We supply cleaning machines to railway operators and their cleaning contractors. They need a driverless machine that wets, scrubs and dries the hard floors of station concourses, at night and between trains, while one attendant looks after several.

It works among passengers. It must stop for people, walls, stairs and platform edges even if its navigation has failed, and have an emergency stop within easy reach. The floor behind it must be dry enough to walk on, in bends too. The attendant fills, drains and cleans it without tools. If its power fails, one person must be able to push it away.

It passes doors 800 mm wide, crosses tactile paving and drives up station ramps. Floors are wet, with detergent and grit. It is a mid-priced professional machine: cost matters, but a breakdown in a concourse costs our customers more. Processes and suppliers are open.

| Item | Target or limit |
|---|---|
| Volume | 200 a year |
| Width, length, height | at most 720, 1,100, 1,150 mm |
| Mass without water | at most 135 kg |
| Scrubbed path | at least 360 mm |
| Clean water carried | at least 25 litres |
| Electrical system | 24 V, 900 W average in work |
| Running time | 2 h |
| Travel speed | 0.9 m/s |
| Ramps | 1:12, with full tank |
| Tactile paving | 5 mm high |
| Stop from full speed, wet floor | within 0.6 m |
| Push on the handle | 150 N |
| Protection | IP24 |
| Standard | IEC 60335-2-72 |

# The design

The hard part is grip. A machine that wets its own floor must climb a ramp and stop short of a platform edge. I expect 117 kg dry and 147 kg with 30 litres, or 1,442 N. On a 1:12 ramp that pulls back with 120 N, and rolling adds about 30 N at 2%, so the tyres must push with 150 N.

**Keeping the tyres on the floor**

I steer with two driven wheels, so that the machine turns on the spot. The simplest chassis has these two and a pair of casters behind. I put the centre of mass about 60 mm behind the axle and 490 mm up. Such a chassis would then nose over at 9.81 × 60 / 490 = 1.2 m/s², and the wheels can brake at 1.4 even on a wet floor. So there must be casters in front too. With four casters and a rigid axle, though, the tyres would hang 7.6 mm clear at the foot of a 1:12 ramp.

I therefore stand the chassis on four casters and hang the axle under it as a swinging U of 6 mm steel, pivoted 137 mm behind the wheels. Two springs sit 199 mm ahead of the pivot. Each gives 2.4 N/mm × 66 mm = 160 N, so the pair presses the tyres down with 2 × 160 × 199 / 137 = 465 N; the axle's own weight makes that about 570 N. The tyres can drop by 12 mm and rise by 5.

The pivot lies 70 mm above the floor, so braking presses the tyres down and driving forward lifts them a little. Up the ramp, with brush and squeegee lifted, 570 − 150 × 70 / 137 = 493 N is left, and the tyres need a friction of 0.30. That is near what I trust on wet stone.

Each wheel has a 150 W brushless motor with a 30:1 gearbox and a spring brake. It is rated at 12 N m, and the ramp asks for 150 × 0.1 / 2 = 7.5. At 100 rpm a 200 mm wheel runs at 1.05 m/s.

At the crest of a ramp the axle meets its stop, and the front casters lift by about 3 mm. Tyres and rear casters then carry everything, 575 N on each tyre. The wheel is dished over its bearings, so the load passes only 21 mm outside the outer one. That bearing takes 575 × 45 / 24 = 1.1 kN, which is light for a 6204.

**Brush, blades and water**

Two small discs would shorten the deck, but need a second drive. One disc of 406 mm takes one upright gearmotor and no belt. The deck rests on it with its own 15 kg. At a friction of 0.4 and a mean radius of 154 mm that makes 9 N m, against 17 rated. It also twists the machine, which asks 20 N more push of one tyre and 20 N less of the other. They run 2 mm outside the brush's path, so on a straight run they keep out of the scrubbed strip.

Four parallel links of 150 mm keep the deck level. They swing equally far above and below level, so a 50 mm lift shifts it only 2 mm forward on the way. A screw actuator lifts it, but its upper pin lies in a 40 mm slot. On the floor the deck therefore floats, and a worn brush presses as hard as a new one.

The squeegee behind hangs on four links too, so its swing axis stays upright. It swings 35° each way to follow bends. Two curved blades dry a strip 575 mm wide, 33 mm beyond each tyre's outer side. Between them the channel narrows from 34 mm in the middle to about 1 mm at the ends.

A 300 W fan gives 0.15 bar. That is 1.5 m of water, and the tank's inlet is 0.84 m up. A ball float shuts the fan's port before water reaches it. The suction also presses on the recovery tank's side with 0.015 × 388 × 400 = 2,300 N; whether the beads bear that has to be worked out.

Stacked tanks would keep the weight central but need two moulds. I set them side by side over the battery, out of one mould. As the water passes from left to right, the centre of mass moves by at most 30 × 120 / 147 = 24 mm off the middle. The battery slides out on the right, below the tanks.

**Making 200 a year**

Injection tools for covers this large would not pay at this number. The covers are vacuum formed from 4 mm ABS over one-sided tools, which asks for draft and round edges: the sides are crowned by 3° so that front and rear covers release. The tanks are rotationally moulded in HDPE, 5 mm thick, with two beads round their sides.

The floor pan is 3 mm mild steel, welded and powder coated; the bulkheads are bent 5052 aluminium, bolted on. Welded plates stand with tabs in slots, and pivot holes are drilled in line after welding. The plates of brush deck and squeegee are stainless steel. Housings, brush hub and clevises are machined from 6061 and anodised. Motors, actuators, fan, pump, casters, brush and sensors are bought.

**What stops it**

None of this may depend on the computer. A safety relay reads a laser scanner, drop sensors, ultrasonic sensors, safety edges and the bumper's switches, takes speed and direction from the wheel encoders, and cuts torque and sets the brakes. The stop button also drops two contactors in series.

The scanner clears the way at speed; the bumper is for the creep of 0.1 m/s up to walls. There the full machine carries ½ × 147 × 0.1² = 0.74 J. The bumper's springs take 0.4 J over 10 mm, and firm stops take the rest.

Cables from the rear run forward along both sides, below the tanks, and there is slack at deck, axle and bumper. The squeegee's stretch hose hangs in one long bow from a coupling high on the rear bulkhead, so that swing and lift don't kink it.

**Assembly and service**

The pan gets its axle first, then deck, front bulkhead, bumper, drives and squeegee linkage. Tank tray and rear bulkhead close the frame; electrics, tanks, fan, hood, battery and covers follow. The attendant opens a roof hatch to fill, and drains through two side hoses. Blades come off with thumb screws, the squeegee with two knobs, and the brush turns out of a bayonet. A pull handle on the roof frees both brakes.

**Against the brief**

- Width, length, height: met, at 651, 957 and 1,008 mm; with the squeegee swung out, about 660 wide and 1,030 long. An 800 mm door leaves 70 mm a side.
- Mass: met by estimate, 117 kg; to be weighed.
- Scrubbed path: met, 406 mm.
- Clean water: met, about 30 litres to the brim. The recovery tank's switch trips at about 24, so a full load may need one early drain.
- 24 V, 900 W, 2 h: met by calculation, 24 × 100 / 900 = 2.7 h.
- Speed: met, 1.05 m/s.
- Ramps: torque met; grip has nothing to spare, as the 0.30 it needs is all I count on for the stop. Stronger axle springs are needed, and grip is to be tested.
- Tactile paving: missed from rest; with a run-up, to be tested. The tyres can rise by 5 mm, with almost nothing to spare. The front casters carry about 400 N, and their 50 mm wheels need 0.75 × 400 = 300 N to climb a 5 mm step from rest. Wet tyres don't give that, so the machine has to cross with a run-up. If it stops for a passenger on the paving, it may have no room for one. Stronger axle springs would take load off all four casters, but alone they don't cure it. The rear casters' wheels stand 237 mm behind the centre of mass, 297 behind the tyres and 428 behind the front casters' wheels. At a friction of 0.3 the tyres would have to carry 730 N while they push: the front casters then keep (1,442 × 237 − 730 × 297) / 428 = 292 N and ask for 0.75 × 292 = 219 N, which is 0.3 × 730. The push takes 219 × 70 / 137 = 112 N off the tyres, so they would need 842 N at rest, not 570. Up a ramp with empty tanks, the centre of mass lies only about 204 mm ahead of the rear wheels, and the front casters would keep (1,148 × 204 − 781 × 297) / 428 = 5 N. Against a square edge the tyres themselves also need a friction of 31 / 95 = 0.33, whatever their load. So before release stronger springs, larger front wheels and tyres with more grip have to be worked out together; the model doesn't have them yet. It must then be tested from rest on wet paving, and with empty tanks on a ramp, where the front casters get light.
- Stop: at a friction of 0.3 the tyres give 1.37 m/s², so 0.40 m plus 0.16 m for a reaction of 0.15 s, or 0.56 m; to be tested on wet tile. Down a 1:12 ramp it is missed: 1.37 − 0.82 = 0.55 m/s² makes 1.16 m. The safety relay must hold the speed there to 0.7 m/s, but has no slope sensor yet.
- Handle: met. 75 N a side at 60 mm bends the bulkhead's 80 mm tab with 75 × 60 / 120 = 38 MPa, and 5052-H32 bears at least 130. The effort to push a dead machine is to be tested. With its brush stuck down it takes 30 + 0.4 × 15 × 9.81 = 89 N, plus blades and gears; from rest, no push at the handle gets it up tactile paving. The handle is 0.95 m up, so a push adds 0.95 / 0.428 = 2.2 times itself to the front casters' load, and they need 0.75 of their load to climb. Larger front wheels alone don't cure that: the machine must be rolled back and cross with a run-up, which is to be tested.
- IP24 and IEC 60335-2-72: to be tested.
- Stop without navigation: wired so; fields and failure rates are to be worked out and tested. Stop button: met, on the roof, at most 0.55 m from any side.
- Dry floor: to be tested; the tightest bend that stays dry has to be worked out.
- One attendant for several: not shown; at the pump's 1.5 litres a minute a filling lasts 20 minutes, so the flow needs trials.
- 200 a year: met by the choice of processes. Price: not costed.

Some weak spots are left. A stop from full speed on a slippery floor takes 0.56 m. Looking down by 35°, the outer drop sensors in front would see the floor only about 0.45 m ahead of the front casters, and the middle one 0.54 m. All three therefore look down by 26°, and the outer ones are turned outward by 30°, as 45° would now take their view too far to the side. The middle one's lenses are 175 mm up and 289 mm ahead of the casters' wheels, so it sees the floor 289 + 175 / tan 26° = 648 mm ahead, and the outer ones see 20 mm further. That leaves about 9 cm at full speed, and 22 cm at 0.9 m/s, where the stop takes 0.43 m. Edges must be tested first, and the speed cut if the longest stop measured on wet tile leaves too little room. The flatter view may read a dark or wet floor less surely, which has to be tried too. The two rear sensors keep their 35°, as they look out under the covers and only guard the creep. The brush stays about 120 mm from a wall, as the side hoses stand out furthest. At full swing to the right, the squeegee's hose passes within a few millimetres of the fan's shelf, which must be cut back if they touch.

design.py (build123d, millimetres) builds the pieces and their assembly, and ends with product, the parts list, where each made piece names the folder of its shop programs. Its other words: bodies: what moves as one, the first standing still; joins: how the copies of a body hold; joints: a tree, each at 0 in the pose drawn; stops: copies that meet at the end of a range; loops: pins that close a linkage; couples: gears, screws, belts and cables; rolls: how it runs on the floor; springs: their two ends; cables: drawn only; order: each copy with the way it comes from, and how far; show: about six seconds of the product at work; along: threaded on before the wire is fixed; bends: pressed aside as the other moves; carries: the load of its use; yearly: how many are made in a year; spec: the ratings, loads, sizes and flows of such a product; drives: what moves each axis. Part 1 of 6:

FILE: design.py
import functools
from contextlib import contextmanager
from math import asin, atan, cos, degrees, hypot, radians, sin, sqrt, tan

from build123d import *

# The robot faces -y, so its own right side is -x. The origin lies on the floor under the centre of its round front.

# ================================================================ Sizes
# ---- Skin
SIDE_END = 430  # the sides run to here
FLARE = 3  # the sides are slightly crowned, which gives the front and rear covers their draft
CROWN_R = SIDE_END / 2 / sin(radians(FLARE))
CORNER_X = 140  # centre of the rear corners
COVER_SEAM = 39  # front and rear covers reach this far along the sides
WALL = 4  # formed covers
GAP, PAINT = 2, 0.15  # between covers; room for their paint
WASHER_T, WASHER_SET = 1.5, 1.25  # rubber washers: as bought, and squeezed
SEAM_Z, SHELL_R = 304, 294  # lower edge of the white shell
BEVEL_Z, BEVEL_R = 812, 260
SHOULDER_Z, SHOULDER_R = 827, 248
LEAN = degrees(atan((SHELL_R - BEVEL_R) / (BEVEL_Z - SEAM_Z)))
SCOOP_R, SCOOP_Z, SCOOP_FALL, SCOOP_BLEND = 180, 764, 40, 20
FRAME_W, FRAME_Z, FRAME_PROUD = 104, (484, 731), 7  # raised frame round the 3D sensor and the camera
WINDOW, WINDOW_R, WINDOW_Z, WINDOW_SUNK = (64, 127), 7, 647, 10
CAMERA_Z, BEZEL_D, BEZEL_HOLE = 535, 74, 50
SONAR_X, SONAR_Z, SONAR_Y, RING_D, RING_HOLE = 136, 355, -234, 43, 28
BASE_R, BASE_Z = 296, 138
SLOT, SLOT_R, SLOT_Z, SLOT_LIP = (494, 42), 18, 239, 8  # the scanner's slot
CHIN_ANGLE, CHIN_Z, CHIN_PROUD = 27, (153, 194), 6
PEEP, PEEP_R, PEEP_Z = (37, 20), 6, 167  # the drop sensor's window
BUMPER_R, BUMPER_Z, BUMPER_SONAR_Z, BUMPER_SONAR_Y = 310, (52, 130), 73, -260
SONAR_HOLE, SLEEVE_HOLE = 14, 20  # for the rubber sleeves in which the ultrasonic sensors ring freely
REAR_SONAR_Z, REAR_SONAR_TURN, SIDE_SONAR_Y = 272, 60, (160, 320)  # they guard tail and flanks
EDGE, EDGE_Z, EDGE_TURN, EDGE_LEAD = (14, 24), 160, 65, 6  # safety edges: proud and high; how far round a rear corner; their leads' holes
EXHAUST_Z, EXHAUST_END, EXHAUST_HOLE = 228, 586, 50  # the fan blows out through the rear base cover
BUMPER_TRAVEL = 10
SKIRT_END, NOTCH_BEVEL = 240, 8  # the bumper's band goes on along the sides to here
ARCH, ARCH_R = (380, 250), 40  # in the rear base cover, for the suction hose
VISOR_R, VISOR_DRAFT, VISOR_H, VISOR_WALL = 241, 5.5, 262, 2.4  # radius at the shoulder
VISOR_END = -4  # along the roof
BOND_W, BOND_T, BOND_DOWN = 12, 0.8, 200  # foam tape bonds the visor to the hood, and takes up what the two formed walls are off
HOOD_IN, HOOD_Z, HOOD_WALL = VISOR_WALL + BOND_T, 750, 3  # the black hood behind the visor
SEAL_T, SEAL_LAP, TAPE = 6, 2.5, (10, 3)  # foam between the shells and the hood, and round the visor
FACE, FACE_R, FACE_Z = (290, 96), 12, 920  # its window
ROOF_Z, ROOF_FALL = 970, 10  # height at y = 0
EYE_X, EYE_Z, EYE_DOTS, EYE_PITCH = 111, 906, (6, 7), 6
HOSE_Y, HOSE_Z, HOSE_HOLE = SIDE_END / 2, 423, 42  # where the drain hoses leave the sides
CAP_X, CAP_D, CLIP_Z = 288, 30, 847  # the hoses' caps in their clips
SOCKET_Y, SOCKET_Z = 90, 259  # charging socket
PANEL_HOLE = 22.5  # IEC 60947-5-1 mounting hole

# ---- Roof, in its own plane
SCREEN, SCREEN_HOLE = (200, 130), (176, 108)
BUTTON_V, BUTTON_X = 105, 80
HATCH_HOLE, HATCH_V, HATCH_LAP, HATCH_T = (380, 220), 275, 8, 4
HATCH_UP, KNOB_V = 3, 365  # the hatch lies on its gasket
HINGE_X, HINGE_V, HINGE_UP = 150, 150, 12
HANDLE_X, HANDLE_V, HANDLE_H, HANDLE_FOOT = 150, 447, 56, 8
RELEASE_X, RELEASE_V, RELEASE_BAR = 90, 508, 50  # the pull handle that frees the brakes; turned, its bar stays 23 from the push handle
RELEASE_PULL, RELEASE_TURN = 20, 90
MAIN_X, MAIN_V, MAIN_HOLE, MAIN_SCREWS = -112, 497, 50, 66  # the battery's main switch
END_WASHER_D, END_WASHER_T = 30, 4  # on the shafts' ends, and under the handle's feet

# ---- Frame
SHEET, BEND_R = 3, 4
BEND = SHEET + BEND_R
PAN_X, PAN_Z, PAN_RIM = 198, 147, 205
PAN_TOP = PAN_Z + SHEET
FRONT_Y = 10  # front face of the front bulkhead
REAR_Y = SIDE_END - FRONT_Y  # rear face of the rear bulkhead
BAY = (FRONT_Y + SHEET, REAR_Y - SHEET)  # between the bulkheads
ARCH_X, ARCH_TOP = 104, 312  # opening for the deck's links
TRAY_X, TRAY_Z, TRAY_RIM, TRAY_NOTCH, TRAY_DRAIN = 245, 382, (411, 437), (48, 402), (215, 262)  # tank tray; its rims at the ends, and at the sides
TAB_H, TAB_PLAY = SHEET - 0.5, 0.1  # welded plates stand with tabs in laser-cut slots
AXLE_LUG_TABS, TOWER_TABS, LUG_TABS, RIM_TABS = [(254, 280)], [(85, 100), (127, 142)], [(270, 294)], [(240, 270)]
NOTCH_X, NOTCH_Y, NOTCH_TOP = 36, 308, 200  # in the pan and the rear bulkhead, for the squeegee's links
DECK_TOWER_TABS, DECK_LUG_TABS = [(-35, -15), (15, 35)], [(-10, 10)]
LOCATOR_D, LOCATOR_L, LOCATOR_HOLE = 6, 10, 6.2  # spring pins that place the bulkheads
FLOOR_Z = 195  # top of the scanner's black floor
MAST_Y, MAST_Z, MAST_W = -208, (480, 740), 80
DISPLAY_Y = -132
BATTERY, BATTERY_Y, BATTERY_SHIFT = (394, 206, 160), 303, 42  # it goes into its tray from the right, and is pushed back against the rear rim
BATTERY_TOP = PAN_RIM + SHEET + BATTERY[2]
CLAMP_Y, CLAMP_W, CLAMP_T, CLAMP_LIP = 320, 60, 4, 20
BATTERY_FRONT, BATTERY_STOP_X = BATTERY_Y - BATTERY[1] / 2, (-190, 110)

# ---- Wheel drives
# The chassis stands on four casters. The drive axle swings under it, and its weight and two springs press the tyres down with 570 N.
AXLE_Y, WHEEL_D, WHEEL_W, TRACK = 135, 200, 50, 460
AXLE_Z = WHEEL_D / 2
GEARBOX_X, GEARBOX_W, GEARBOX_THREAD, MOTOR_OFFSET = 178, 42, 15, 80
BRAKE_Z, BRAKE_LEVER, LEVER_T = (-GEARBOX_W - 84, -GEARBOX_W - 58), 44, 8  # the release lever hangs down, square to its cable
LEVER_SWING = 2 * degrees(asin(RELEASE_PULL / 2 / BRAKE_LEVER))
BOWDEN_X, BOWDEN_Z, ADJUSTER_L = GEARBOX_X + sum(BRAKE_Z) / 2, AXLE_Z - BRAKE_LEVER + 1, 12
BRACKET_T, BRACKET_Y, BRACKET_Z, BRACKET_TOE = 6, (93, 302), (46, 140), 9
AXLE_PIVOT, AXLE_LUG_W = (272, 70), 24
SEAT_X, SEAT_Y, SEAT_Z, SEAT_W, SEAT_NOTCH = GEARBOX_X + BRACKET_T / 2, 73, 65, 24, 4  # the springs' seats, on the toes of the axle's legs
AXLE_ROD_L, ROD_HEAD = 100, 16  # a rod guides each spring, and its head is the lower stop
AXLE_WIRE, AXLE_SPRING_D, AXLE_COILS, AXLE_SPRING_FREE = 2.5, 22, 19, 142  # 2.4 N/mm, 160 N as fitted
AXLE_SPRING_L = PAN_Z - SEAT_Z - BRACKET_T
AXLE_BUMP = degrees(atan((PAN_Z - BRACKET_Z[1]) / (AXLE_PIVOT[0] - BRACKET_Y[0])))  # the tyres rise by 5 over tactile paving
AXLE_DROOP = degrees(atan((SEAT_Z - PAN_Z + AXLE_ROD_L) / (AXLE_PIVOT[0] - SEAT_Y + ROD_HEAD / 2)))  # and drop by 12; the foot of a 1:10 ramp takes 10
SHAFT_D, KEY_W, KEY_DEPTH = 20, 6, 3.5  # key to DIN 6885
BEARING_D, BEARING_W, COLLAR_W = 47, 14, 10  # 6204-2RS
BEARING_SPAN = 2 * BEARING_W + COLLAR_W
SHAFT_SEAT, SHAFT_SLIP, SHAFT_THREAD, KEYWAY_TOP = SHAFT_D + 0.01, SHAFT_D - 0.02, 18, SHAFT_D / 2 + 2.8  # bearing seats k6
SEAL_D, SLEEVE_D = 40, 25  # shaft seal DIN 3760, 25 x 40 x 7
HOUSING_PILOT, HOUSING_BOLTS, HOUSING_FLANGE, HOUSING_D, HOUSING_FLATS = 56, 74, 8, 90, 78
WHEEL_AT = TRACK / 2 - GEARBOX_X
WHEEL_HUB = (WHEEL_AT, WHEEL_AT + 46)  # the wheel is dished over its bearing housing
SHAFT_ENDS = (-38, WHEEL_HUB[1] - 1)
SHAFT_KEYS, KEY_L = (-20, WHEEL_HUB[0] + 22), 28
CASTER_X, CASTER_Y, CASTER_H, CASTER_D, CASTER_TRAIL, CASTER_BOLTS = 155, 400, 137, 100, 32, (80, 60)
ROLLER_H, ROLLER_D, ROLLER_TRAIL, ROLLER_BOLTS = 63, 50, 18, 30  # the front casters
TIP_X, TIP_Y = 258, -14
FOOT_Z = ROLLER_H

# ---- Brush deck and its lift
BRUSH_Y, BRUSH_D, BRUSH_TOP = -65, 406, 50
DECK_R, DECK_Z, RIM_T = 206, 72, 5
DECK_TOP = DECK_Z + SHEET
BRUSH_MOTOR_BOLTS, HUB_MAGNET_R = 88, 40
SPIGOT_D, HUB_NOSE, BAYONET_Z, BAYONET_TURN, BAYONET_SEAT = 60, 12, 43.8, 45, 12
GIMBAL_R, GIMBAL_Z, GIMBAL_TILT = (55, 63), 38, 4  # the brush rocks on a ring round its centre; the foot of a 1:10 ramp takes 3.6 degrees
MAGNET_D, MAGNET_H, MAGNET_POCKET, DOWEL_SEAT = 15, 4, 15.1, 7.98
NOZZLE, NOZZLE_BORE, SKIRT_T, SKIRT_SCREWS = (55, BRUSH_Y - 53), 5, 3, 8
RIM_Z, SKIRT_Z, SKIRT_BAND_Z = (DECK_Z - 25, DECK_Z), (6, DECK_Z - 2), (DECK_Z - 23, DECK_Z - 5)
RING_HALF = 179.8
LINK, LINK_T, LINK_SPREAD, LIFT, BRISTLE_WEAR = 150, 8, 90, 50, 12
TOWER_X, TOWER_T = 80, 4
PIVOT_Y, PIVOT_Z = 95, 175
DECK_PIVOT_Y, DECK_PIVOT_Z = PIVOT_Y - sqrt(LINK ** 2 - (LIFT / 2) ** 2), PIVOT_Z - LIFT / 2
PIN_D, BUSH_D, FORK_W, FORK_GAP = 10, 12, 30, 21
BUSH_FLANGE, END_PLAY, CLIP_PLAY = 1, 0.5, 0.5
PIN_HOLE, LUG_HOLE, SHOULDER_HOLE, CLIP_GROOVE, CLEVIS_H, CLEVIS_EYE = PIN_D + 0.1, PIN_D + 0.2, 8.3, 8, 70, 14
ACTUATOR_L, ACTUATOR_OUT = 235, 35  # between its pins; how far it stands off its bulkhead
# A new brush can still rise by 28; the foot of a 1:10 ramp lifts its middle by 13 and its front edge by 25.
FLOAT = 40
LIFT_Y, LOWER_PIN_Z = (BAY[0] + ACTUATOR_OUT, REAR_Y + ACTUATOR_OUT), (90, 110)  # of the deck, and of the squeegee
UPPER_PIN_Z = [z + ACTUATOR_L for z in LOWER_PIN_Z]

# ---- Squeegee
# Four parallel links carry the rocker, so the swing axis stays upright and the blades bite evenly at any height, swing and wear.
SQUEEGEE_LINK, SQUEEGEE_LINK_W, SQUEEGEE_SPREAD = 95, 24, 36
SQUEEGEE_STROKE, SQUEEGEE_DROP = 50, 14  # up, and down into a hollow of the floor
ROCKER_Y, ROCKER_Z, ROCKER_PIN = (338, 471), (64, 124), (322, 124)  # the pin is the lower one on the chassis
ROCKER_PIVOT = (ROCKER_PIN[0] + sqrt(SQUEEGEE_LINK ** 2 - (SQUEEGEE_STROKE / 2) ** 2), ROCKER_PIN[1] - SQUEEGEE_STROKE / 2)
HORN_Y, HORN_TOP = (400, 428), 144  # the rocker's horn takes the upper links
ROCKER_FORK, FORK_R, FORK_DEPTH = LIFT_Y[1] - 22, 8.5, 36
SWING_Y, SWING, SWING_D, SWING_STOP, STOP_DEPTH = 380, 35, 20, 28, 18
KEEL_H, KEEL_END, KEEL_TAB = 25, 580, (520, 545)
REAR_ARC, FRONT_ARC = (237, 400, 46), (93, 500, 34)  # centre y, radius of the blade's seat, half angle
BLADE_BITE = 4  # the blades bend by this much before the wheels carry the squeegee
STEM_H, STEM_L, STEM_D = 40, 30, 35  # its casters: screwed up by as much as 5, they make up for wear
CARRIER_Z, CARRIER_T, ARM_T = 49, 4, 8
CARRIER_TOP = CARRIER_Z + CARRIER_T
BLADE_T, BAND_T, BAND_Z, BLADE_SCREWS = 3, 1.5, (CARRIER_Z - 1) / 2, 5
NOTCH, NOTCH_ANGLES = (6, 8), range(-28, 29, 8)
OUTLET_Y, OUTLET_D, OUTLET_H, OUTLET_WALL = 615, 40, 50, 1.5
OUTLET_LEAN, OUTLET_TURN = 25, 15  # it leans forward and a little to the left, which leads its hose under the arch and past the fan
KNOB_X, KNOB_Y = 75, 608
SQUEEGEE_WHEEL, END_ROLLER = (190, 630), (288, 484)
POST_Y, POST_D, POST_L, POST_EYE, POST_THREAD = 570, 8, 20, 16.5, 8  # the centring spring's posts
CENTRING_WIRE, CENTRING_D, CENTRING_COILS, CENTRING_FREE = 1.4, 15, 25, 61
CENTRING_Y, CENTRING_Z = (ROCKER_Y[1] + POST_EYE, POST_Y - POST_D / 2), CARRIER_TOP + ARM_T + POST_EYE
CENTRING_L = CENTRING_Y[1] - CENTRING_Y[0]

# ---- Bumper's guides
ROD_Z, ROD_L, GUIDE_Y, GUIDE_TOP, SPRING_L, BOSS_D = 86, 120, -47, 108, 50, 23
SPRING_WIRE, SPRING_D, SPRING_COILS, SPRING_FREE = 1.8, 28, 5, 66
STIFFENER, STIFFENER_Z, STIFFENER_HOLE = (40, 12), (72, 222), 18  # behind the bulkhead's legs, which take a knock on the bumper
ROD_END_Y = BAY[0] - ROD_L
GUIDE_SLOT, ROD_HOLE = 16, 10.5
HOOP_Z, HOOP_T, HOOP_R, HOOP_INSIDE, HOOP_END = 104, 4, 305.7, (-12, 279), -107  # inside: centre y, radius

# ---- Water and air
TANK, TANK_X, TANK_WALL, TANK_R, TANK_EDGE = (236, 388, 400), 119.5, 5, 18, 8  # the height counts from the tray
TANK_Z = TRAY_Z + SHEET
TANK_TOP = TANK_Z + TANK[2]
RAIL, RAIL_WALL, RAIL_Y = 30, 2, 162  # the tanks stand on two square tubes
GUTTER_W, GUTTER_Z, GUTTER_LIP = 70, 14, 24  # their floors fall to a gutter, at whose end the drain lies
PAD, PAD_SET, PAD_Y = (60, 40, 20), 14, 130  # foam under the tank bar: as bought, and squeezed
NECK_Y, NECK_D, NECK_H, NECK_HOLE = 32, 150, 18, 110  # from the tank's middle
SHUTOFF, SHUTOFF_HOLE, LEVEL_SWITCH, DIP_TUBE = (-52, 142), 62, (0, -120), (92, 0)
DRAIN_HOLE, DRAIN_BORE, DRAIN_BARB, DRAIN_FLANGE, LEVEL_HOLE, OUTLET_HOLE, OUTLET_BORE, LID_VENT = 25, 20, 27, 33, 24, 12, 8, 4
DRAIN_CUFF, BARB_AT, WORM_AT, WORM_BAND = 32, 28, 22, 9  # the hose's cuff; along its spigot, the barb and the clamp; the clamp's width
DIP_L, DIP_HEAD, EMPTY_L, FULL_L = 372, 14, 355, 95
INLET_TURN, ELBOW_H, HOSE_D, STRETCH = 18, 32, 46, 0.945  # cuffs are moulded under size
COUPLING_Y, COUPLING_Z, COUPLING_ENDS, COUPLING_W, CUFF_ON, CUFF_L = 520, 630, (-33, 37), 54, 28, 40  # where the fixed hose meets the stretch hose
COUPLING_LEAN = 35  # the stretch hose hangs from it in one long bow, to the left and away from the fan
HOSE_BEND, HOSE_RIB, HOSE_PITCH = 60, 2.5, 12  # the corrugated air hoses, which bear a radius of 40
FAN_X, FAN_Y, FAN_SHELF_Z, FAN_MOUNTS, MOUNT_H = -115, 498, 300, 60, 15
MUFFLER, MUFFLER_Z = (-114, -30), (-47, -22, 68)  # from the fan: its axis; its spigot's end, its bottom and its top

# ---- Boards
BOARD_T, STANDOFF = 1.6, 12
CONTROL_BOARD, POWER_BOARD, EYE_BOARD = (140, 100), (150, 130), (44, 70)
BOARD_INSET, BOARD_CORNER = 5, 3
CONTROL_SOCKETS = {**{name: (16 * k - 40, 42) for k, name in enumerate(("speaker", "eye 1", "eye 2"))},
                   "full": (-20, -42), "empty": (-4, -42), "sonar": (-44, -42), "safety": (24, -42), "supply": (-62, 22), "CAN": (-62, -14), "link": (62, 0)}
POWER_SOCKETS = {"plus": (60, -14), "minus": (60, -42), "brush": (-32, -26), "fan": (26, -26),
                 "deck lift": (-54, 56), "squeegee lift": (-30, 56), "pump": (-6, 56), "valve": (14, 56), "link": (46, 56)}
POWER_FUSES = {name: (POWER_SOCKETS[name][0] + 11, POWER_SOCKETS[name][1] + 23) for name in ("brush", "fan")}  # each holder stands on a peg
BOARDS_X, COVER_W, COVER_Z, COVER_DEPTH, COVER_FLANGE, COVER_WALL, COVER_DRAFT = 152, 204, (408, 680), 68, 14, 2.5, 3  # one cover over both boards

MIN = (Align.CENTER, Align.CENTER, Align.MIN)
MAX = (Align.CENTER, Align.CENTER, Align.MAX)
CUT, KEEP = Mode.SUBTRACT, Mode.INTERSECT
SIDES = (-1, 1)
X, Y, Z = Vector(1, 0, 0), Vector(0, 1, 0), Vector(0, 0, 1)
CLEAR = {3: 3.4, 4: 4.5, 5: 5.5, 6: 6.6, 8: 9}
PILOT = 2.8  # for a 3.5 tapping screw in plastics
CLINCH_HOLE = {3: 4.2, 4: 5.4, 5: 6.4, 6: 8.7}
WELD_HOLE = {6: 8, 8: 10.5}  # for weld nuts to DIN 929
PITCH = {3: 0.5, 4: 0.7, 5: 0.8, 6: 1, 8: 1.25}
ROOF = Plane((0, 0, ROOF_Z), x_dir=X, z_dir=(0, sin(radians(ROOF_FALL)), cos(radians(ROOF_FALL))))


# ================================================================ Modelling helpers
def shell_r(z):
    return SHELL_R - (z - SEAM_Z) * tan(radians(LEAN))


def crown(y):
    """How far a side stands out beyond the radius of the front."""
    return CROWN_R * (1 - cos(radians(FLARE))) - (y - SIDE_END / 2) ** 2 / (2 * (CROWN_R + BASE_R))


def visor_r(z):
    return VISOR_R - (z - SHOULDER_Z) * tan(radians(VISOR_DRAFT))


def hood_r(z):
    return visor_r(z) - HOOD_IN


def front(y, x=0, z=0):
    """A plane that faces forward: x across, y up."""
    return Plane((x, y, z), x_dir=X, z_dir=-Y)


def beside(x):
    """A plane that faces +x: x rearward, y up."""
    return Plane.YZ.offset(x)


def on_shell(z, proud=0):
    """The plane that touches the shell's middle line at height z."""
    normal = Vector(0, -cos(radians(LEAN)), sin(radians(LEAN)))
    return Plane(Vector(0, -shell_r(z), z) + normal * proud, x_dir=X, z_dir=normal)


def spot(x, y, z, way=Z, x_dir=None):
    """A place whose z axis points the given way."""
    return Plane((x, y, z), x_dir=x_dir, z_dir=way).location


def lifted(spots, height):
    return [at * Pos(0, 0, height) for at in spots]


def behind(spots, depth):
    """The same places on the far face of a wall, looking the other way."""
    return [at * Pos(0, 0, -depth) * Rot(180, 0, 0) for at in spots]


def ring_of(radius, count, start=0, z=0):
    return [Rot(0, 0, start + 360 * k / count) * Pos(radius, 0, z) for k in range(count)]


def grid(width, height, z=0):
    return [Pos(i * width / 2, j * height / 2, z) for i in SIDES for j in SIDES]


def on(place, spots):
    return [place * at for at in spots]


def block(x, y, z):
    """A box between the limits in x, y and z."""
    x, y, z = sorted(x), sorted(y), sorted(z)
    return Solid.make_box(x[1] - x[0], y[1] - y[0], z[1] - z[0], Plane((x[0], y[0], z[0])))


def rod(diameter, z0, z1, at=Location()):
    """A cylinder along the place's z axis."""
    return at * Solid.make_cylinder(diameter / 2, abs(z1 - z0), Plane.XY.offset(min(z0, z1)))


def tabs(x, t, spans, z, play=0):
    """The tabs of a plate t thick that stands at x, between the limits in z; with play, the slots for them."""
    return [block((x - t / 2 - play, x + t / 2 + play), (y0 - play, y1 + play), z) for y0, y1 in spans]


def drill(spots, diameter, depth=SHEET + 1, above=1):
    """Cuts holes into the part being built, down from each spot."""
    add([rod(diameter, above, -depth, at) for at in spots], mode=CUT)


def turned(*points):
    """A solid of revolution about z from (diameter, z) points."""
    with BuildPart() as part:
        with BuildSketch(Plane.XZ):
            Polygon(*[(d / 2, z) for d, z in points], align=None)
        revolve(axis=Axis.Z)
    return part.part


def outline(*corners):
    """A flat shape from (x, y) or (x, y, radius) corners."""
    with BuildSketch() as sketch:
        area = sum(a[0] * b[1] - a[1] * b[0] for a, b in zip(corners, corners[1:] + corners[:1]))
        Polygon(*[c[:2] for c in (corners if area > 0 else corners[::-1])], align=None)
        for x, y, radius in (c for c in corners if len(c) == 3):
            fillet(sketch.vertices().sort_by_distance((x, y, 0))[0], radius)
    return sketch.sketch


def both_sides(*corners):
    """The corners of a half outline, and their mirror images."""
    return [*corners, *[(-c[0], *c[1:]) for c in reversed(corners)]]


def flange(a, b, out, up, length, angle=90, t=SHEET, r=BEND_R):
    """A flange on the sheet's edge a-b, which lies in its outer face: it leaves along out, folds toward up and runs straight for length."""
    a, b = Vector(a), Vector(b)
    turn = radians(angle)
    with BuildSketch() as section:
        with BuildLine():
            inner = CenterArc((0, r + t), r, -90, angle)
            outer = CenterArc((0, r + t), r + t, -90, angle)
            run = Vector(cos(turn), sin(turn)) * length
            Polyline(inner @ 1, inner @ 1 + run, outer @ 1 + run, outer @ 1)
            Line(inner @ 0, outer @ 0)
        make_face()
    return Solid.extrude((Plane(a, x_dir=out, z_dir=out.cross(up)) * section.sketch).face(), b - a)


def strip(points, t=SHEET, r=BEND_R):
    """The section of a bent strip, from the square corners of its middle line."""
    points = [Vector(*p) for p in points]
    runs = [(b - a).normalized() for a, b in zip(points, points[1:])]
    sides = {1: [], -1: []}
    for k, point in enumerate(points):
        before, after = runs[max(k - 1, 0)], runs[min(k, len(runs) - 1)]
        turn = before.cross(after).Z
        for side, corners in sides.items():
            p = point + Z.cross(before + after) * (side * t / 2 / (1 + before.dot(after)))
            corners.append((p.X, p.Y) if abs(turn) < 1e-6 else (p.X, p.Y, r if turn * side > 0 else r + t))
    return outline(*sides[1], *sides[-1][::-1])


def creases(part, where):
    """The sharp edges whose middle satisfies where(point)."""
    faces_of = {}
    for face in part.faces():
        for edge in face.edges():
            faces_of.setdefault(edge, []).append(face)
    return [e for e, f in faces_of.items() if len(f) == 2 and where(e @ 0.5) and f[0].normal_at(e @ 0.5).dot(f[1].normal_at(e @ 0.5)) < 0.995]


def radius_of(point):
    return hypot(point.X, point.Y)


def oblong(width, height, radius, grow=0):
    with BuildSketch() as sketch:
        RectangleRounded(width + 2 * grow, height + 2 * grow, radius + grow)
    return sketch.sketch


def disc(diameter, grow=0):
    with BuildSketch() as sketch:
        Circle(diameter / 2 + grow)
    return sketch.sketch.rotate(Axis.Z, 90)


def slot(length, width, turn=0):
    with BuildSketch() as sketch:
        SlotOverall(length, width, rotation=turn)
    return sketch.sketch


def drafted(plane, shape, depth, angle, grow=0):
    """A boss or pocket: shape(grow) on the plane, spreading by the angle over the depth."""
    spread = abs(depth) * tan(radians(angle))
    return Solid.make_loft([(at * shape(g).face()).outer_wire() for at, g in ((plane, grow), (plane.offset(depth), grow + spread))], ruled=True)


def shift(t, angle):
    """How far the edge of a drafted floor moves when floor and wall both move by t."""
    return t * tan(radians(45 - angle / 2))


def tapped(spots, d, length):
    """The threads of a bought unit's tapped holes."""
    return [{"male": False, "d": d, "pitch": PITCH[d], "from": at.position, "to": (at * Pos(0, 0, -length)).position} for at in spots]


def stud(d, z0, z1, pitch=None, male=True):
    return [{"male": male, "d": d, "pitch": pitch or PITCH[d], "from": (0, 0, z0), "to": (0, 0, z1)}]


# ================================================================ Places and hole patterns
def side_spot(side, y, z):
    """On the outside of a side: the base is upright, the white shell leans in."""
    r, lean = (BASE_R, 0) if z < SEAM_Z else (shell_r(z), tan(radians(LEAN)))
    return spot(side * (r + crown(y)), y, z, (side, (y - SIDE_END / 2) / (CROWN_R + r), lean))


def cover_spots(y):
    """One upright row of screws on each side: (base cover, shell)."""
    return [[side_spot(s, y, z) for s in SIDES for z in heights] for heights in ((168, 266), (345, 705))]


def on_front(x, z):
    return front(FRONT_Y, x, z).location


def on_rear(x, z):
    return spot(x, REAR_Y, z, Y, -X)


def on_roof(x, v, up=0):
    return ROOF.location * Pos(x, v, up)


def ears(size):
    """Screw places beside a bought unit of this width and height."""
    width, height = size[:2]
    return grid(width + 16, height - 24) if height > 95 else [Pos(s * (width / 2 + 8), 0) for s in SIDES]


def board_holes(board):
    return [*grid(board[0] - 2 * BOARD_INSET, board[1] - 2 * BOARD_INSET), Pos(0, 0)]


def on_arc(arc, out, way):
    """The screws along a squeegee blade, out from its seat; way is 1 on the rear blade and -1 on the front one."""
    centre, radius, half = arc
    angles = [(half - 3) * (2 * k / (BLADE_SCREWS - 1) - 1) for k in range(BLADE_SCREWS)]
    return [Pos(0, centre) * Rot(0, 0, a) * spot(0, radius + way * out, BAND_Z, way * Y) for a in angles]


ROW = 11  # screws from a cover's edge
FRONT_ROW, REAR_ROW = cover_spots(COVER_SEAM - ROW), cover_spots(SIDE_END - COVER_SEAM + ROW)
SIDE_ROWS = cover_spots(COVER_SEAM + ROW), cover_spots(SIDE_END - COVER_SEAM - ROW)
PAN_FRONT = [on_front(s * x, 175) for s in SIDES for x in (122, 175)]
PAN_REAR = [on_rear(s * x, 180) for s in SIDES for x in (70, 170)]
CLAMP_AT = [Pos(0, CLAMP_Y) * Rot(0, 0, 90 - s * 90) for s in SIDES]
CLAMP_HOLES = [spot(PAN_X, s * 18, 180, X, Z) for s in SIDES]
CLAMP_SPOTS = [at for clamp in CLAMP_AT for at in on(clamp, CLAMP_HOLES)]
PAN_NUTS = lifted(PAN_FRONT + PAN_REAR, -SHEET) + CLAMP_SPOTS
PAN_LOCATORS = [on_front(s * 148, 190) for s in SIDES], [on_rear(s * 120, 180) for s in SIDES]
PAD_PINS = [Pos(s * 18, -12) for s in SIDES]
BATTERY_STOP_SPOTS = [Pos(x, BATTERY_FRONT - 22, PAN_RIM + SHEET) for x in (-175, -115)]
TRAY_FRONT, TRAY_REAR = ([face(s * x, TRAY_Z + 19) for s in SIDES for x in (70, 210)] for face in (on_front, on_rear))
BAR_Z = TANK_TOP + PAD_SET
BAR_FRONT, BAR_REAR = ([spot(s * 14, y, BAR_Z + 20, way) for s in SIDES] for y, way in zip(BAY, (Y, -Y)))
FLOOR_SPOTS = [on_front(s * x, FLOOR_Z - 19) for s in SIDES for x in (208, 233)]
MAST_SPOTS = [on_front(s * 25, z) for s in SIDES for z in (MAST_Z[0] - 18, MAST_Z[1] + 18)]
DISPLAY_SPOTS = [Pos(s * 25, DISPLAY_Y + 22, MAST_Z[1] + SHEET / 2) for s in SIDES]
SHELF_SPOTS = [on_rear(FAN_X + s * 62, FAN_SHELF_Z - 22) for s in SIDES]
ROOF_FRONT, ROOF_REAR = ([on_roof(s * x, v) for s in SIDES] for x, v in ((155, -9), (HANDLE_X + 30, HANDLE_V)))
BRACKET_SPOTS = [Pos(0, y, BAR_Z + SHEET) for y in (33, 51)]
HANDLE_SPOTS = [on_roof(s * HANDLE_X, HANDLE_V) for s in SIDES]
SLOT_WALL_Y, SLOT_WALL_X, SLOT_WALL_T, WING = -160, 95, 2, 10
SLOT_WALL_SPOTS = [Pos(s * 65, SLOT_WALL_Y + 20, FLOOR_Z) for s in SIDES]
SCANNER_AT = Pos(0, -240, FLOOR_Z)
SCANNER_HOLES = [spot(s * 20, 15, 0, -Z) for s in SIDES]
DROP_AT = Pos(0, -275, FLOOR_Z - SHEET)
DROP_HOLES = [Pos(s * 14, 0, 0) for s in SIDES]
DROP_TILT, DROP_TURN, HANGER_T = (26, 35), (20, 35), 2  # in front, and behind: drop sensors look down by the one angle, and are turned outward on their brackets by the other
HANGER_AT = [[Pos(s * SLOT_WALL_X, SLOT_WALL_Y + 4, SLOT_Z + 45) * Rot(0, 0, s * WING) * Pos(s * 58, -4) for s in SIDES],
             [Pos(s * 232, REAR_Y, 170) * Rot(0, 0, 180) for s in SIDES]]  # in front, and behind, where they look over the lifted squeegee
HANGER_REACH, HANGER_DROP = (32, 85), (-17, 17)  # from the wall to the sensor, and from the sensor up to the screws
HANGER_HOLES = [[front(0, s * 12, z).location for s in SIDES] for z in HANGER_DROP]
FLOOR_SENSOR_AT = [at * Pos(0, -HANGER_REACH[end]) * Rot(0, 0, s * way * DROP_TURN[end]) for end, way in enumerate((1, -1)) for s, at in zip(SIDES, HANGER_AT[end])]
WING_SPOTS, REAR_HANGER_SPOTS = ([at for hanger in pair for at in on(hanger, holes)] for pair, holes in zip(HANGER_AT, HANGER_HOLES))
DEPTH_AT, CAMERA_AT = (front(MAST_Y - SHEET / 2, 0, z).location for z in (WINDOW_Z, CAMERA_Z))
DEPTH_HOLES, CAMERA_HOLES = behind(grid(40, 90), 0), behind([Pos(s * 12, 0) for s in SIDES], 0)
MATRIX_AT = front(DISPLAY_Y, 0, EYE_Z + 10).location
MATRIX_HOLES = behind(grid(125, 65), 0)
EYE_AT = [front(DISPLAY_Y, s * EYE_X, EYE_Z).location for s in SIDES]
EYE_HOLES = [Pos(0, s * (EYE_BOARD[1] / 2 - BOARD_INSET)) for s in SIDES]
SCREEN_HOLES = behind(grid(SCREEN[0] - 12, 80), 0)
BUTTON_AT = [on_roof(x, BUTTON_V) for x in (0, -BUTTON_X, BUTTON_X)]
RELEASE_AT, KNOB_SPOT = on_roof(RELEASE_X, RELEASE_V), on_roof(0, KNOB_V, HATCH_UP + HATCH_T)
MAIN_AT, MAIN_HOLES = on_roof(MAIN_X, MAIN_V), [Pos(s * MAIN_SCREWS / 2, 0) for s in SIDES]
HINGE_AT = [on_roof(s * HINGE_X, HINGE_V, HINGE_UP) for s in SIDES]
HINGE_FIXED, HINGE_MOVING = ([Pos(s * 12, y, z) for s in SIDES] for y, z in ((-20, -HINGE_UP), (25, HATCH_UP + HATCH_T - HINGE_UP)))
CLIP_AT = [Rot(0, 0, 90 - s * 90) * Pos(CAP_X, s * HOSE_Y, CLIP_Z) for s in SIDES]
CLIP_HOLES = [spot(hood_r(CLIP_Z) - CAP_X, s * 8, 0, (-cos(radians(VISOR_DRAFT)), 0, -sin(radians(VISOR_DRAFT)))) for s in SIDES]
SOCKET_AT = side_spot(-1, SOCKET_Y, SOCKET_Z)
SONAR_AT = [front(SONAR_Y, s * SONAR_X, SONAR_Z).location for s in SIDES]
BUMPER_SONAR_AT = [front(BUMPER_SONAR_Y, s * SONAR_X, BUMPER_SONAR_Z).location for s in SIDES]
CORNER = Vector(0, SIDE_END) + Vector(CORNER_X, 0).rotate(Axis.Z, FLARE)
REAR_SONAR_AT = [Pos(s * CORNER.X, CORNER.Y) * Rot(0, 0, -s * REAR_SONAR_TURN) * spot(0, BASE_R - CORNER_X, REAR_SONAR_Z, Y) for s in (-1, 0, 1)]
SIDE_SONAR_AT = {s: [side_spot(s, y, REAR_SONAR_Z) for y in SIDE_SONAR_Y] for s in SIDES}
EDGE_Y = (COVER_SEAM + 6 * ROW, SIDE_END - COVER_SEAM - 2 * ROW, SIDE_END - COVER_SEAM + 2 * ROW)  # a side's edge from and to, a corner's from
EDGE_HOLES = {s: [side_spot(s, y, EDGE_Z) for y in (EDGE_Y[0] + 14, EDGE_Y[1] - 14)] for s in SIDES}
CORNER_EDGE_HOLES = [Pos(s * CORNER.X, CORNER.Y) * Rot(0, 0, -s * 84) * spot(0, BASE_R - CORNER_X, EDGE_Z, Y) for s in SIDES]
BEZEL_AT = on_shell(CAMERA_Z, FRAME_PROUD).location

DRIVE_AT = [spot(s * GEARBOX_X, AXLE_Y, AXLE_Z, s * X, Y) for s in SIDES]
DRIVE_BOLTS = ring_of(HOUSING_BOLTS / 2, 4, 45)
AXLE_LUG_X = GEARBOX_X - END_PLAY - BUSH_FLANGE - LINK_T / 2
AXLE_PIVOT_AT = [spot(s * GEARBOX_X, *AXLE_PIVOT, -s * X) for s in SIDES]
AXLE_SCREW_AT = behind(AXLE_PIVOT_AT, -END_PLAY - BUSH_FLANGE)
ADJUSTER_AT = [spot(s * BOWDEN_X, BRACKET_Y[1], BOWDEN_Z, Y) for s in SIDES]
SEAT_AT = [Pos(s * SEAT_X, SEAT_Y, SEAT_Z) for s in SIDES]
AXLE_ROD_AT = [spot(s * SEAT_X, SEAT_Y, PAN_Z, -Z) for s in SIDES]
CASTER_AT = [Pos(s * CASTER_X, CASTER_Y, CASTER_H) for s in SIDES]
ROLLER_HOLES = [Pos(s * ROLLER_BOLTS / 2, 0) for s in SIDES]
TIP_AT = [Pos(s * TIP_X, TIP_Y, FOOT_Z) for s in SIDES]
SQUEEGEE_WHEEL_AT = [Pos(s * SQUEEGEE_WHEEL[0], SQUEEGEE_WHEEL[1], BLADE_BITE + STEM_H) for s in SIDES]
STEM_NUTS = [Pos(s * SQUEEGEE_WHEEL[0], SQUEEGEE_WHEEL[1], CARRIER_TOP) for s in SIDES]
END_ROLLER_AT = [Pos(s * END_ROLLER[0], END_ROLLER[1], CARRIER_TOP) for s in SIDES]
KNOB_AT = [Pos(s * KNOB_X, KNOB_Y, CARRIER_TOP) for s in SIDES]
STATIC_AT = spot(-110, BRACKET_Y[1], 75, Y, -X)
STRAP_W, STRAP_T, STRAP_BEND, STRAP_TAIL = 22, 3, 15, 8  # the static strap, and its tail on the floor
BRUSH_AT = Pos(0, BRUSH_Y)
HUB_MAGNETS = ring_of(HUB_MAGNET_R, 3, 60, BRUSH_TOP)
BAYONET_PINS = [at * Rot(0, 90, 0) for at in ring_of(SPIGOT_D / 2, 3, 60, BAYONET_Z)]
SKIRT_SPOTS = [at * Rot(0, 90, 0) for at in ring_of(DECK_R, SKIRT_SCREWS, 180 / SKIRT_SCREWS, DECK_Z - 14)]
BRUSH_MOTOR_HOLES = behind(ring_of(BRUSH_MOTOR_BOLTS / 2, 4, 45, DECK_TOP), 0)
CLEVIS_AT = [spot(0, y - ACTUATOR_OUT, z + FLOAT / 2, Y, -X) for y, z in zip(LIFT_Y, UPPER_PIN_Z)]
CLEVIS_HOLES = behind([Pos(0, up) for up in (-22, 8)], 0)
SWITCH_Y, SWITCH_CAM = -28, 12.5  # the bumper's switches on their guides; from their middle out to the cams on the fingers
SWITCH_HOLES = [Pos(0, SWITCH_Y - TIP_Y + s * 11, GUIDE_TOP - FOOT_Z) for s in SIDES]
STIFFENER_AT = [Pos(s * TIP_X, BAY[0]) for s in SIDES]
STIFFENER_HOLES = [spot(0, 0, z, -Y) for z in (140, STIFFENER_Z[1] - 12)]
GUIDE_SCREWS = [spot(s * 9, STIFFENER[1], GUIDE_TOP - 8, Y) for s in SIDES]
HOOP_SPOTS = {s: [Rot(0, 0, s * a) * Pos(0, -294, HOOP_Z) for a in (59, 66)] for s in SIDES}
POST_AT = [spot(0, ROCKER_Y[1], CENTRING_Z, Y, X), Pos(0, POST_Y, CARRIER_TOP + ARM_T)]
TANK_AT = [Pos(s * TANK_X, SIDE_END / 2, TANK_Z) for s in SIDES]
FAN_AT = Pos(FAN_X, FAN_Y, FAN_SHELF_Z + MOUNT_H)
FAN_HOLES = behind(ring_of(FAN_MOUNTS, 3, 30), 0)
EXHAUST_X = FAN_X + MUFFLER[0]
OUTLET_AT = Pos(0, OUTLET_Y, CARRIER_TOP) * Rot(0, 0, OUTLET_TURN) * Rot(OUTLET_LEAN, 0, 0)
COUPLING_AT = Pos(0, COUPLING_Y, COUPLING_Z) * Rot(0, -COUPLING_LEAN, 0)  # on the tube's axis, under its bracket
COUPLING_HOLES = [spot(s * 14, REAR_Y - COUPLING_Y, 30, Y, -X) for s in SIDES]
COUPLING_SPOTS = on(COUPLING_AT, COUPLING_HOLES)
OUTLET_CUFF, COUPLING_CUFF = OUTLET_AT * Pos(0, 0, OUTLET_H - CUFF_ON), COUPLING_AT * spot(0, 0, COUPLING_ENDS[0] + CUFF_ON, -Z)

# Bought units on the bulkheads: place, and width, height and depth
COMPUTER, DRIVER, CONVERTER, RELAY, RANGER, SPEAKER = (150, 130, 55), (140, 100, 32), (60, 90, 36), (86, 70, 80), (64, 36, 50), (60, 60, 28)
FUSE, CONTACTOR, PUMP, VALVE, STRAINER = (60, 80, 48), (50, 70, 56), (90, 110, 58), (32, 32, 62), (32, 32, 74)
DRIVE_FUSE, DIODE = (40, 24, 26), (50, 50, 28)
PLUG_ROOM, SOCKET_ROW = 50, 22  # free under every unit's sockets; from one row of them to the next
FRONT_UNITS = {"Computer": (on_front(-150, 676), COMPUTER), "Wheel driver": (on_front(-150, 470), DRIVER), "Converter": (on_front(-150, 872), CONVERTER),
               "Safety relay": (on_front(0, 692), RELAY), "Sonar interface": (on_front(0, 570), RANGER), "Speaker": (on_front(0, 864), SPEAKER),
               "Drive fuse": (on_front(0, 434), DRIVE_FUSE)}
REAR_UNITS = {"Fuse box": (on_rear(76, 490), FUSE), "Contactor": (on_rear(185, 490), CONTACTOR), "Contactor 2": (on_rear(130, 640), CONTACTOR),
              "Pump": (on_rear(116, 267) * Rot(0, 0, 90), PUMP), "Solenoid valve": (on_rear(232, 232) * Rot(0, 0, 90), VALVE),
              "Charge diode": (on_rear(-170, 560), DIODE)}
STRAINER_AT = spot(130, BAY[1], 840, -Y, Z)  # under the hatch and above the water, so nothing runs out when it is opened
CONTROL_AT, POWER_AT = on_front(BOARDS_X, 605), on_front(BOARDS_X, 480)
COVER_AT = on_front(BOARDS_X, 0)
COVER_HOLES = [Pos(s * (COVER_W / 2 - 6.5), z, COVER_WALL) for s in SIDES for z in (COVER_Z[0] + 20, COVER_Z[1] - 90)]
COVER_SPOTS = lifted(on(COVER_AT, COVER_HOLES), -COVER_WALL)
STANDOFF_SPOTS = on(CONTROL_AT, board_holes(CONTROL_BOARD)) + on(POWER_AT, board_holes(POWER_BOARD))

# Clinch nuts, each given by the spot on the face that its screw enters
FRONT_M5 = lifted([*FRONT_ROW[0], *FRONT_ROW[1], *SIDE_ROWS[0][0], *SIDE_ROWS[0][1]], -WALL) + BAR_FRONT + FLOOR_SPOTS + MAST_SPOTS + lifted(ROOF_FRONT, -HOOD_WALL)
REAR_M5 = lifted([*REAR_ROW[0], *REAR_ROW[1], *SIDE_ROWS[1][0], *SIDE_ROWS[1][1]], -WALL) + BAR_REAR + SHELF_SPOTS + COUPLING_SPOTS + lifted(ROOF_REAR, -HOOD_WALL)
FRONT_M4 = [at for unit, size in FRONT_UNITS.values() for at in on(unit, ears(size))] + COVER_SPOTS
REAR_M4 = [at for unit, size in [*REAR_UNITS.values(), (STRAINER_AT, STRAINER)] for at in on(unit, ears(size))] + REAR_HANGER_SPOTS

# Ways for cables and hoses through the bulkheads: x, z
GROMMET_HOLE, SMALL_HOLE, SCANNER_WAYS = 40, 14, [SCANNER_AT * Pos(x, 42) for x in (-21, 0, 21)]
WHEEL_WAY, MINUS_WAY, WATER_WAY, TOP_WAY, FAN_WAYS = (-170, 345), (170, 345), (225, 250), (150, 830), [(-225, 250), (-225, 222)]
LANE, PLUS_WAY, SIDE_WAYS = (245, 357), (-245, 357), [(s * 246, 301) for s in SIDES]
FRONT_WAYS, REAR_WAYS = [WHEEL_WAY, MINUS_WAY, WATER_WAY, TOP_WAY, FAN_WAYS[0], LANE, *SIDE_WAYS], [PLUS_WAY, FAN_WAYS[1], LANE]
LID_GASKET, LID_T = 2.7, 8
INLET_AT = TANK_AT[0] * Pos(0, NECK_Y, TANK[2] + NECK_H + LID_GASKET) * Rot(0, 0, -INLET_TURN)
SHUTOFF_AT = TANK_AT[0] * Pos(*SHUTOFF, TANK[2])

INLET, SHUTOFF_TOP = (INLET_AT * Pos(0, 0, ELBOW_H)).position, (SHUTOFF_AT * Pos(0, 0, ELBOW_H + 6)).position
SUCTION_WAYS, SUCTION_HOLE = [(INLET.X + (REAR_Y - SHEET / 2 - INLET.Y) * tan(radians(INLET_TURN)), INLET.Z), (SHUTOFF_TOP.X, SHUTOFF_TOP.Z)], 60
DOWNPIPE = COUPLING_AT * Pos(0, 0, COUPLING_ENDS[1] - CUFF_ON)  # where the fixed suction hose ends
PAN_WAYS = [(s * 50, 150) for s in SIDES]


# ================================================================ Covers
# Each form is a cover's solid shape, t inside its skin: t = 0 is the outside, t = WALL the forming tool.
def shell_section(t):
    rise = (SHOULDER_Z - BEVEL_Z) / (BEVEL_R - SHOULDER_R)
    steep = 1 / tan(radians(LEAN))
    foot, bevel = SHELL_R - t / cos(radians(LEAN)), BEVEL_Z - t * hypot(1, rise)
    knee = (SEAM_Z + steep * foot - bevel - rise * BEVEL_R) / (steep - rise)
    low, top = SEAM_Z - 20, SHOULDER_Z + 20
    return [(0, low), (foot + 20 / steep, low), (knee, bevel + rise * (BEVEL_R - knee), 10 - t), (BEVEL_R - (top - bevel) / rise, top), (0, top)]


def base_section(t):
    """Upright, with a lip that turns in at 40 degrees under the seam."""
    knee, top = SEAM_Z - 9 - t * tan(radians(20)), SEAM_Z + 20
    return [(0, BASE_Z - 20), (BASE_R - t, BASE_Z - 20), (BASE_R - t, knee, 18 - t), (BASE_R - t - (top - knee) * tan(radians(40)), top), (0, top)]


def band_section(t):
    """The bumper's band: it swells upward, then rounds in at 45 degrees."""
    low, knee, rake = BUMPER_Z[0] - 12, BUMPER_Z[1] - 15, radians(5)
    crest = BUMPER_R + 1 - t / cos(rake)
    knee -= t * (sqrt(2) - 1 / cos(rake)) / (1 + tan(rake))
    crest -= (BUMPER_Z[1] - 15 - knee) * tan(rake)
    return [(0, low), (crest - (knee - low) * tan(rake), low), (crest, knee, 26 - t), (crest - 30, knee + 30), (0, knee + 30)]


def side_sweep(section, side, y):
    """A section swept along the crown of one side, between two limits of y."""
    start = Plane((0, 0, 0), x_dir=(side * X).rotate(Axis.Z, -side * FLARE), z_dir=(-side * Y).rotate(Axis.Z, -side * FLARE))
    with BuildPart() as form:
        revolve(start * outline(*[(c[0] or -40, *c[1:]) for c in section]), Axis(start.x_dir * -CROWN_R, side * Z), 2 * FLARE)
        add(block(ACROSS, y, (0, 1000)), mode=KEEP)
    return form.part


def round_front(section):
    """A section swept round the front and on along the sides."""
    with BuildPart() as form:
        revolve(Plane.XZ.rotated((0, 0, -FLARE)) * outline(*section), -Axis.Z, 180 - 2 * FLARE)
        add([side_sweep(section, side, (-50, COVER_SEAM + 12)) for side in SIDES])
    return form.part


def round_rear(section):
    """A section swept round the rear corners."""
    with BuildPart() as form:
        corner = outline(*[(max(c[0] - CORNER_X, 0), *c[1:]) for c in section])
        back = Plane(CORNER, x_dir=Y, z_dir=X) * corner
        revolve(back, Axis(CORNER, -Z), 90 - FLARE)
        mirror(about=Plane.YZ)
        extrude(back, 2 * CORNER.X, -X)
        add([side_sweep(section, side, (SIDE_END - COVER_SEAM - 12, 700)) for side in SIDES])
        add(block((-CORNER.X, CORNER.X), (SIDE_END - 10, CORNER.Y), (section[0][1], section[-1][1])))
    return form.part


def along_side(section, side):
    return side_sweep(section, side, (COVER_SEAM - 20, SIDE_END - COVER_SEAM + 20))


def frame_outline(grow):
    with BuildSketch() as sketch:
        Rectangle(FRAME_W + 2 * grow, FRAME_Z[1] - FRAME_Z[0] - FRAME_W / 2 + grow, align=(Align.CENTER, Align.MIN))
        fillet(sketch.vertices().group_by(Axis.Y)[-1], 26 + grow)
        Circle(FRAME_W / 2 + grow)
    return sketch.sketch


def scoop(t):
    """The bevel that falls forward from the scoop's round edge on the visor."""
    across = Plane((0, 0, 0), x_dir=X, z_dir=(0, -cos(radians(SCOOP_FALL)), -sin(radians(SCOOP_FALL))))
    edge = [(SCOOP_R * sin(radians(a)), SCOOP_Z + SCOOP_R * (1 - cos(radians(a)))) for a in range(-60, 61, 10)]
    edge = [across.to_local_coords(Vector(x, -sqrt((visor_r(z) + 2 * GAP + WALL) ** 2 - x * x), z)) for x, z in edge]
    edge = [(p.X, p.Y - t) for p in edge]
    with BuildPart() as cutter:
        with BuildSketch(across):
            with BuildLine():
                Spline(edge)
                Polyline(edge[-1], (edge[-1][0] + 60, edge[-1][1] + 200), (edge[0][0] - 60, edge[0][1] + 200), edge[0])
            make_face()
        extrude(amount=-700)
    return cutter.part


@functools.cache
def front_shell_form(t):
    with BuildPart() as form:
        add(round_front([c[:2] for c in shell_section(t)]))
        add(scoop(t), mode=CUT)
        fillet(creases(form.part, lambda p: BEVEL_Z + 5 < p.Z < SHOULDER_Z + 10 and p.Y < 0), SCOOP_BLEND - t)
        fillet(creases(form.part, lambda p: p.Z > 700 and p.Y < COVER_SEAM and hypot(p.X, min(p.Y, 0)) > shell_r(p.Z) - t - 1), 10 - t)
        # Raised frame, with the 3D sensor's pocket
        face = on_shell(FRAME_Z[0] + FRAME_W / 2, FRAME_PROUD - t)
        in_frame = lambda p: abs(p.X) < 80 and p.Y < 0 and FRAME_Z[0] - 20 < p.Z < FRAME_Z[1] + 10
        on_face = lambda p: in_frame(p) and abs(face.to_local_coords(p).Z) < 0.01
        add(drafted(face, frame_outline, -24, 35, -shift(t, 35)))
        fillet(creases(form.part, lambda p: in_frame(p) and not on_face(p)), 6 + t)
        fillet(creases(form.part, on_face), 7 - t)
        pocket = functools.partial(oblong, WINDOW[0] + 10, WINDOW[1] + 8, 12)
        add(drafted(on_shell(WINDOW_Z, FRAME_PROUD - WINDOW_SUNK - t), pocket, 20, 25, shift(t, 25)), mode=CUT)
        fillet(creases(form.part, on_face), 6 - t)
        # Dimples of the ultrasonic sensors
        for at in SONAR_AT:
            add(drafted(Plane(at).offset(-t), functools.partial(disc, RING_D + 3), 60, 16, shift(t, 16)), mode=CUT)
        fillet(creases(form.part, lambda p: abs(p.Z - SONAR_Z) < 50 and p.Y < SONAR_Y + t - 1), 7 - t)
    return form.part


def chin(t):
    """The swelling under the scanner's slot."""
    slope, crest = radians(35), BASE_R + CHIN_PROUD - t
    inset = t * tan(slope / 2)
    low, top, fall = CHIN_Z[0] + inset, CHIN_Z[1] - inset, 14 / tan(slope)
    with BuildPart() as part:
        revolve(Plane.YZ * outline((0, low - fall), (crest - 14, low - fall), (crest, low), (crest, top), (crest - 14, top + fall), (0, top + fall)), Axis.Z)
        end = Vector(0, -crest).rotate(Axis.Z, CHIN_ANGLE - degrees(inset / crest))
        far = end + Vector(100, 0).rotate(Axis.Z, CHIN_ANGLE + degrees(slope))
        near = end - Vector(100, 0).rotate(Axis.Z, CHIN_ANGLE + degrees(slope))
        extrude(outline(*both_sides((near.X, near.Y), (far.X, far.Y))), SEAM_Z, mode=KEEP)
        corner = lambda p: 0.5 < crest - radius_of(p) < 13 and abs(p.X) > end.X and not low < p.Z < top
        fillet(creases(part.part, corner), 20 - t)
    return part.part


def slot_recess(t):
    """Round-ended, with walls that open at 15 degrees."""
    floor, half, spread = BASE_R - SLOT_LIP - t, SLOT[1] / 2 + 2 + shift(t, 15), tan(radians(15))
    end = degrees(asin((SLOT[0] / 2 + 2) / (BASE_R - SLOT_LIP)) - asin((SLOT[1] / 2 + 2) / (BASE_R - SLOT_LIP)))
    wall = [(floor + depth, half + depth * spread) for depth in (-8, 20)]
    with BuildPart() as part:
        ends = [Plane((0, 0, SLOT_Z), x_dir=(-Y).rotate(Axis.Z, s * end), z_dir=(-X).rotate(Axis.Z, s * end)) for s in SIDES]
        revolve(ends[0] * outline(*wall, *[(r, -z) for r, z in wall[::-1]]), Axis.Z, 2 * end)
        for s, plane in zip(SIDES, ends):
            revolve(plane * outline(*wall, (wall[1][0], 0), (wall[0][0], 0)), Axis(plane.origin, plane.x_dir * -s), 180)
        add(rod(2 * floor, 0, SEAM_Z, Rot(0, 0, 90)), mode=CUT)
    return part.part


@functools.cache
def front_base_form(t):
    with BuildPart() as form:
        add(round_front(base_section(t)))
        add(chin(t))
        in_chin = lambda p: p.Y < 0 and BASE_Z - 15 < p.Z < SLOT_Z
        fillet(creases(form.part, lambda p: in_chin(p) and radius_of(p) < BASE_R - t + 0.1), 8 + t)
        fillet(creases(form.part, in_chin), 16 - t)
        # The slot is formed as a recess with a round lip, and its floor is cut out.
        add(slot_recess(t), mode=CUT)
        fillet(creases(form.part, lambda p: p.Y < 0 and abs(p.Z - SLOT_Z) < SLOT[1] and radius_of(p) > BASE_R - t - 0.1), 6 - t)
    return form.part


@functools.cache
def bumper_form(t):
    with BuildPart() as form:
        add(round_front(band_section(t)))
        for at in BUMPER_SONAR_AT:
            add(drafted(Plane(at).offset(-t), functools.partial(disc, 17), 50, 18, shift(t, 18)), mode=CUT)
        fillet(creases(form.part, lambda p: abs(p.Z - BUMPER_SONAR_Z) < 30 and p.Y < BUMPER_SONAR_Y + t - 1), 5.5 - t)
    return form.part


def side_base_form(t, side):
    with BuildPart() as form:
        add([along_side(section(t), side) for section in (base_section, band_section)])
    return form.part


def hood_plan(r):
    with BuildSketch() as sketch:
        add(outline(*both_sides((r, 0), (r, CORNER.Y + r - CORNER_X, r - CORNER_X))))
        Circle(r)
    return sketch.sketch


def hood_form(t):
    r = hood_r(HOOD_Z - 12) - t / cos(radians(VISOR_DRAFT))
    with BuildPart() as form:
        with BuildSketch(Plane.XY.offset(HOOD_Z - 12)):
            add(hood_plan(r))
        extrude(amount=300, taper=VISOR_DRAFT)
        split(bisect_by=ROOF.offset(-t), keep=Keep.BOTTOM)
        fillet(form.faces().sort_by(Axis.Z)[-1].edges(), 6 - t)
    return form.part


def visor_form(t):
    """A cone, seen from the roof's plane."""
    low, top, t = ROOF_Z - VISOR_H - 80, ROOF_Z + 80, t / cos(radians(VISOR_DRAFT))
    with BuildPart() as form:
        add(ROOF.to_local_coords(Solid.make_cone(visor_r(low) - t, visor_r(top) - t, top - low, Plane((0, 0, low), x_dir=Y, z_dir=Z))))
    return form.part


def cover(outside, inside, x, y, z):
    """The wall between two forms, trimmed to the limits."""
    with BuildPart() as part:
        add(outside)
        add(inside, mode=CUT)
        add(block(x, y, z), mode=KEEP)
    return part.part


ACROSS = (-400, 400)
FRONT_SPAN, SIDE_SPAN, REAR_SPAN = (-400, COVER_SEAM - GAP / 2), (COVER_SEAM + GAP / 2, SIDE_END - COVER_SEAM - GAP / 2), (SIDE_END - COVER_SEAM + GAP / 2, 700)
SHELL_SPAN, BASE_SPAN = (SEAM_Z, SHOULDER_Z), (BASE_Z, SEAM_Z - GAP)


def side_holes(kind, side):
    return [at for row in SIDE_ROWS for at in row[kind] if at.position.X * side > 0]


def scoop_opening():
    """Its ends are rounded into the shell's top edge."""
    with BuildSketch() as sketch:
        add(Pos(0, SCOOP_Z + SCOOP_R) * disc(2 * SCOOP_R))
        add(outline(*both_sides((SCOOP_R - 10, SHOULDER_Z), (SCOOP_R - 10, SCOOP_Z + SCOOP_R))))
        fillet([v for v in sketch.vertices() if abs(v.Y - SHOULDER_Z) < 0.01 and abs(v.X) < SCOOP_R - 11], SCOOP_BLEND + 4)
    return sketch.sketch


def shell_openings():
    return [("3D sensor's window", Pos(0, WINDOW_Z) * oblong(*WINDOW, WINDOW_R)), ("camera hole", Pos(0, BEZEL_AT.position.Z) * disc(BEZEL_HOLE)),
            *[("ultrasonic hole", Pos(s * SONAR_X, SONAR_Z) * disc(RING_HOLE)) for s in SIDES], ("scoop", scoop_opening())]


def base_openings():
    return [("drop sensor's window", Pos(0, PEEP_Z) * oblong(*PEEP, PEEP_R)), ("scanner's slot", Pos(0, SLOT_Z) * oblong(*SLOT, SLOT_R))]


def roof_openings():
    return [("screen", oblong(*SCREEN_HOLE, 6)), *[("button", Pos(x, BUTTON_V) * disc(PANEL_HOLE)) for x in (-BUTTON_X, 0, BUTTON_X)],
            ("brake release", Pos(RELEASE_X, RELEASE_V) * disc(PANEL_HOLE)), ("main switch", Pos(MAIN_X, MAIN_V) * disc(MAIN_HOLE)),
            ("hatch", Pos(0, HATCH_V) * oblong(*HATCH_HOLE, 20)),
            *[("handle's foot", Pos(s * HANDLE_X, HANDLE_V) * disc(END_WASHER_D + 1)) for s in SIDES]]


def rear_arch():
    return outline(*both_sides((ARCH[0] / 2, 0), (ARCH[0] / 2, ARCH[1], ARCH_R)))


def exhaust_opening():
    return Pos(EXHAUST_X, EXHAUST_Z) * disc(EXHAUST_HOLE)


def squeegee_notch(side):
    notch = outline((SKIRT_END, -BASE_Z), (SKIRT_END, BASE_Z, 30), (2 * SIDE_END, BASE_Z), (2 * SIDE_END, -BASE_Z))
    return (beside(side * BASE_R) * notch).rotate(Axis((side * BASE_R, 0, BASE_Z), Y), side * NOTCH_BEVEL)
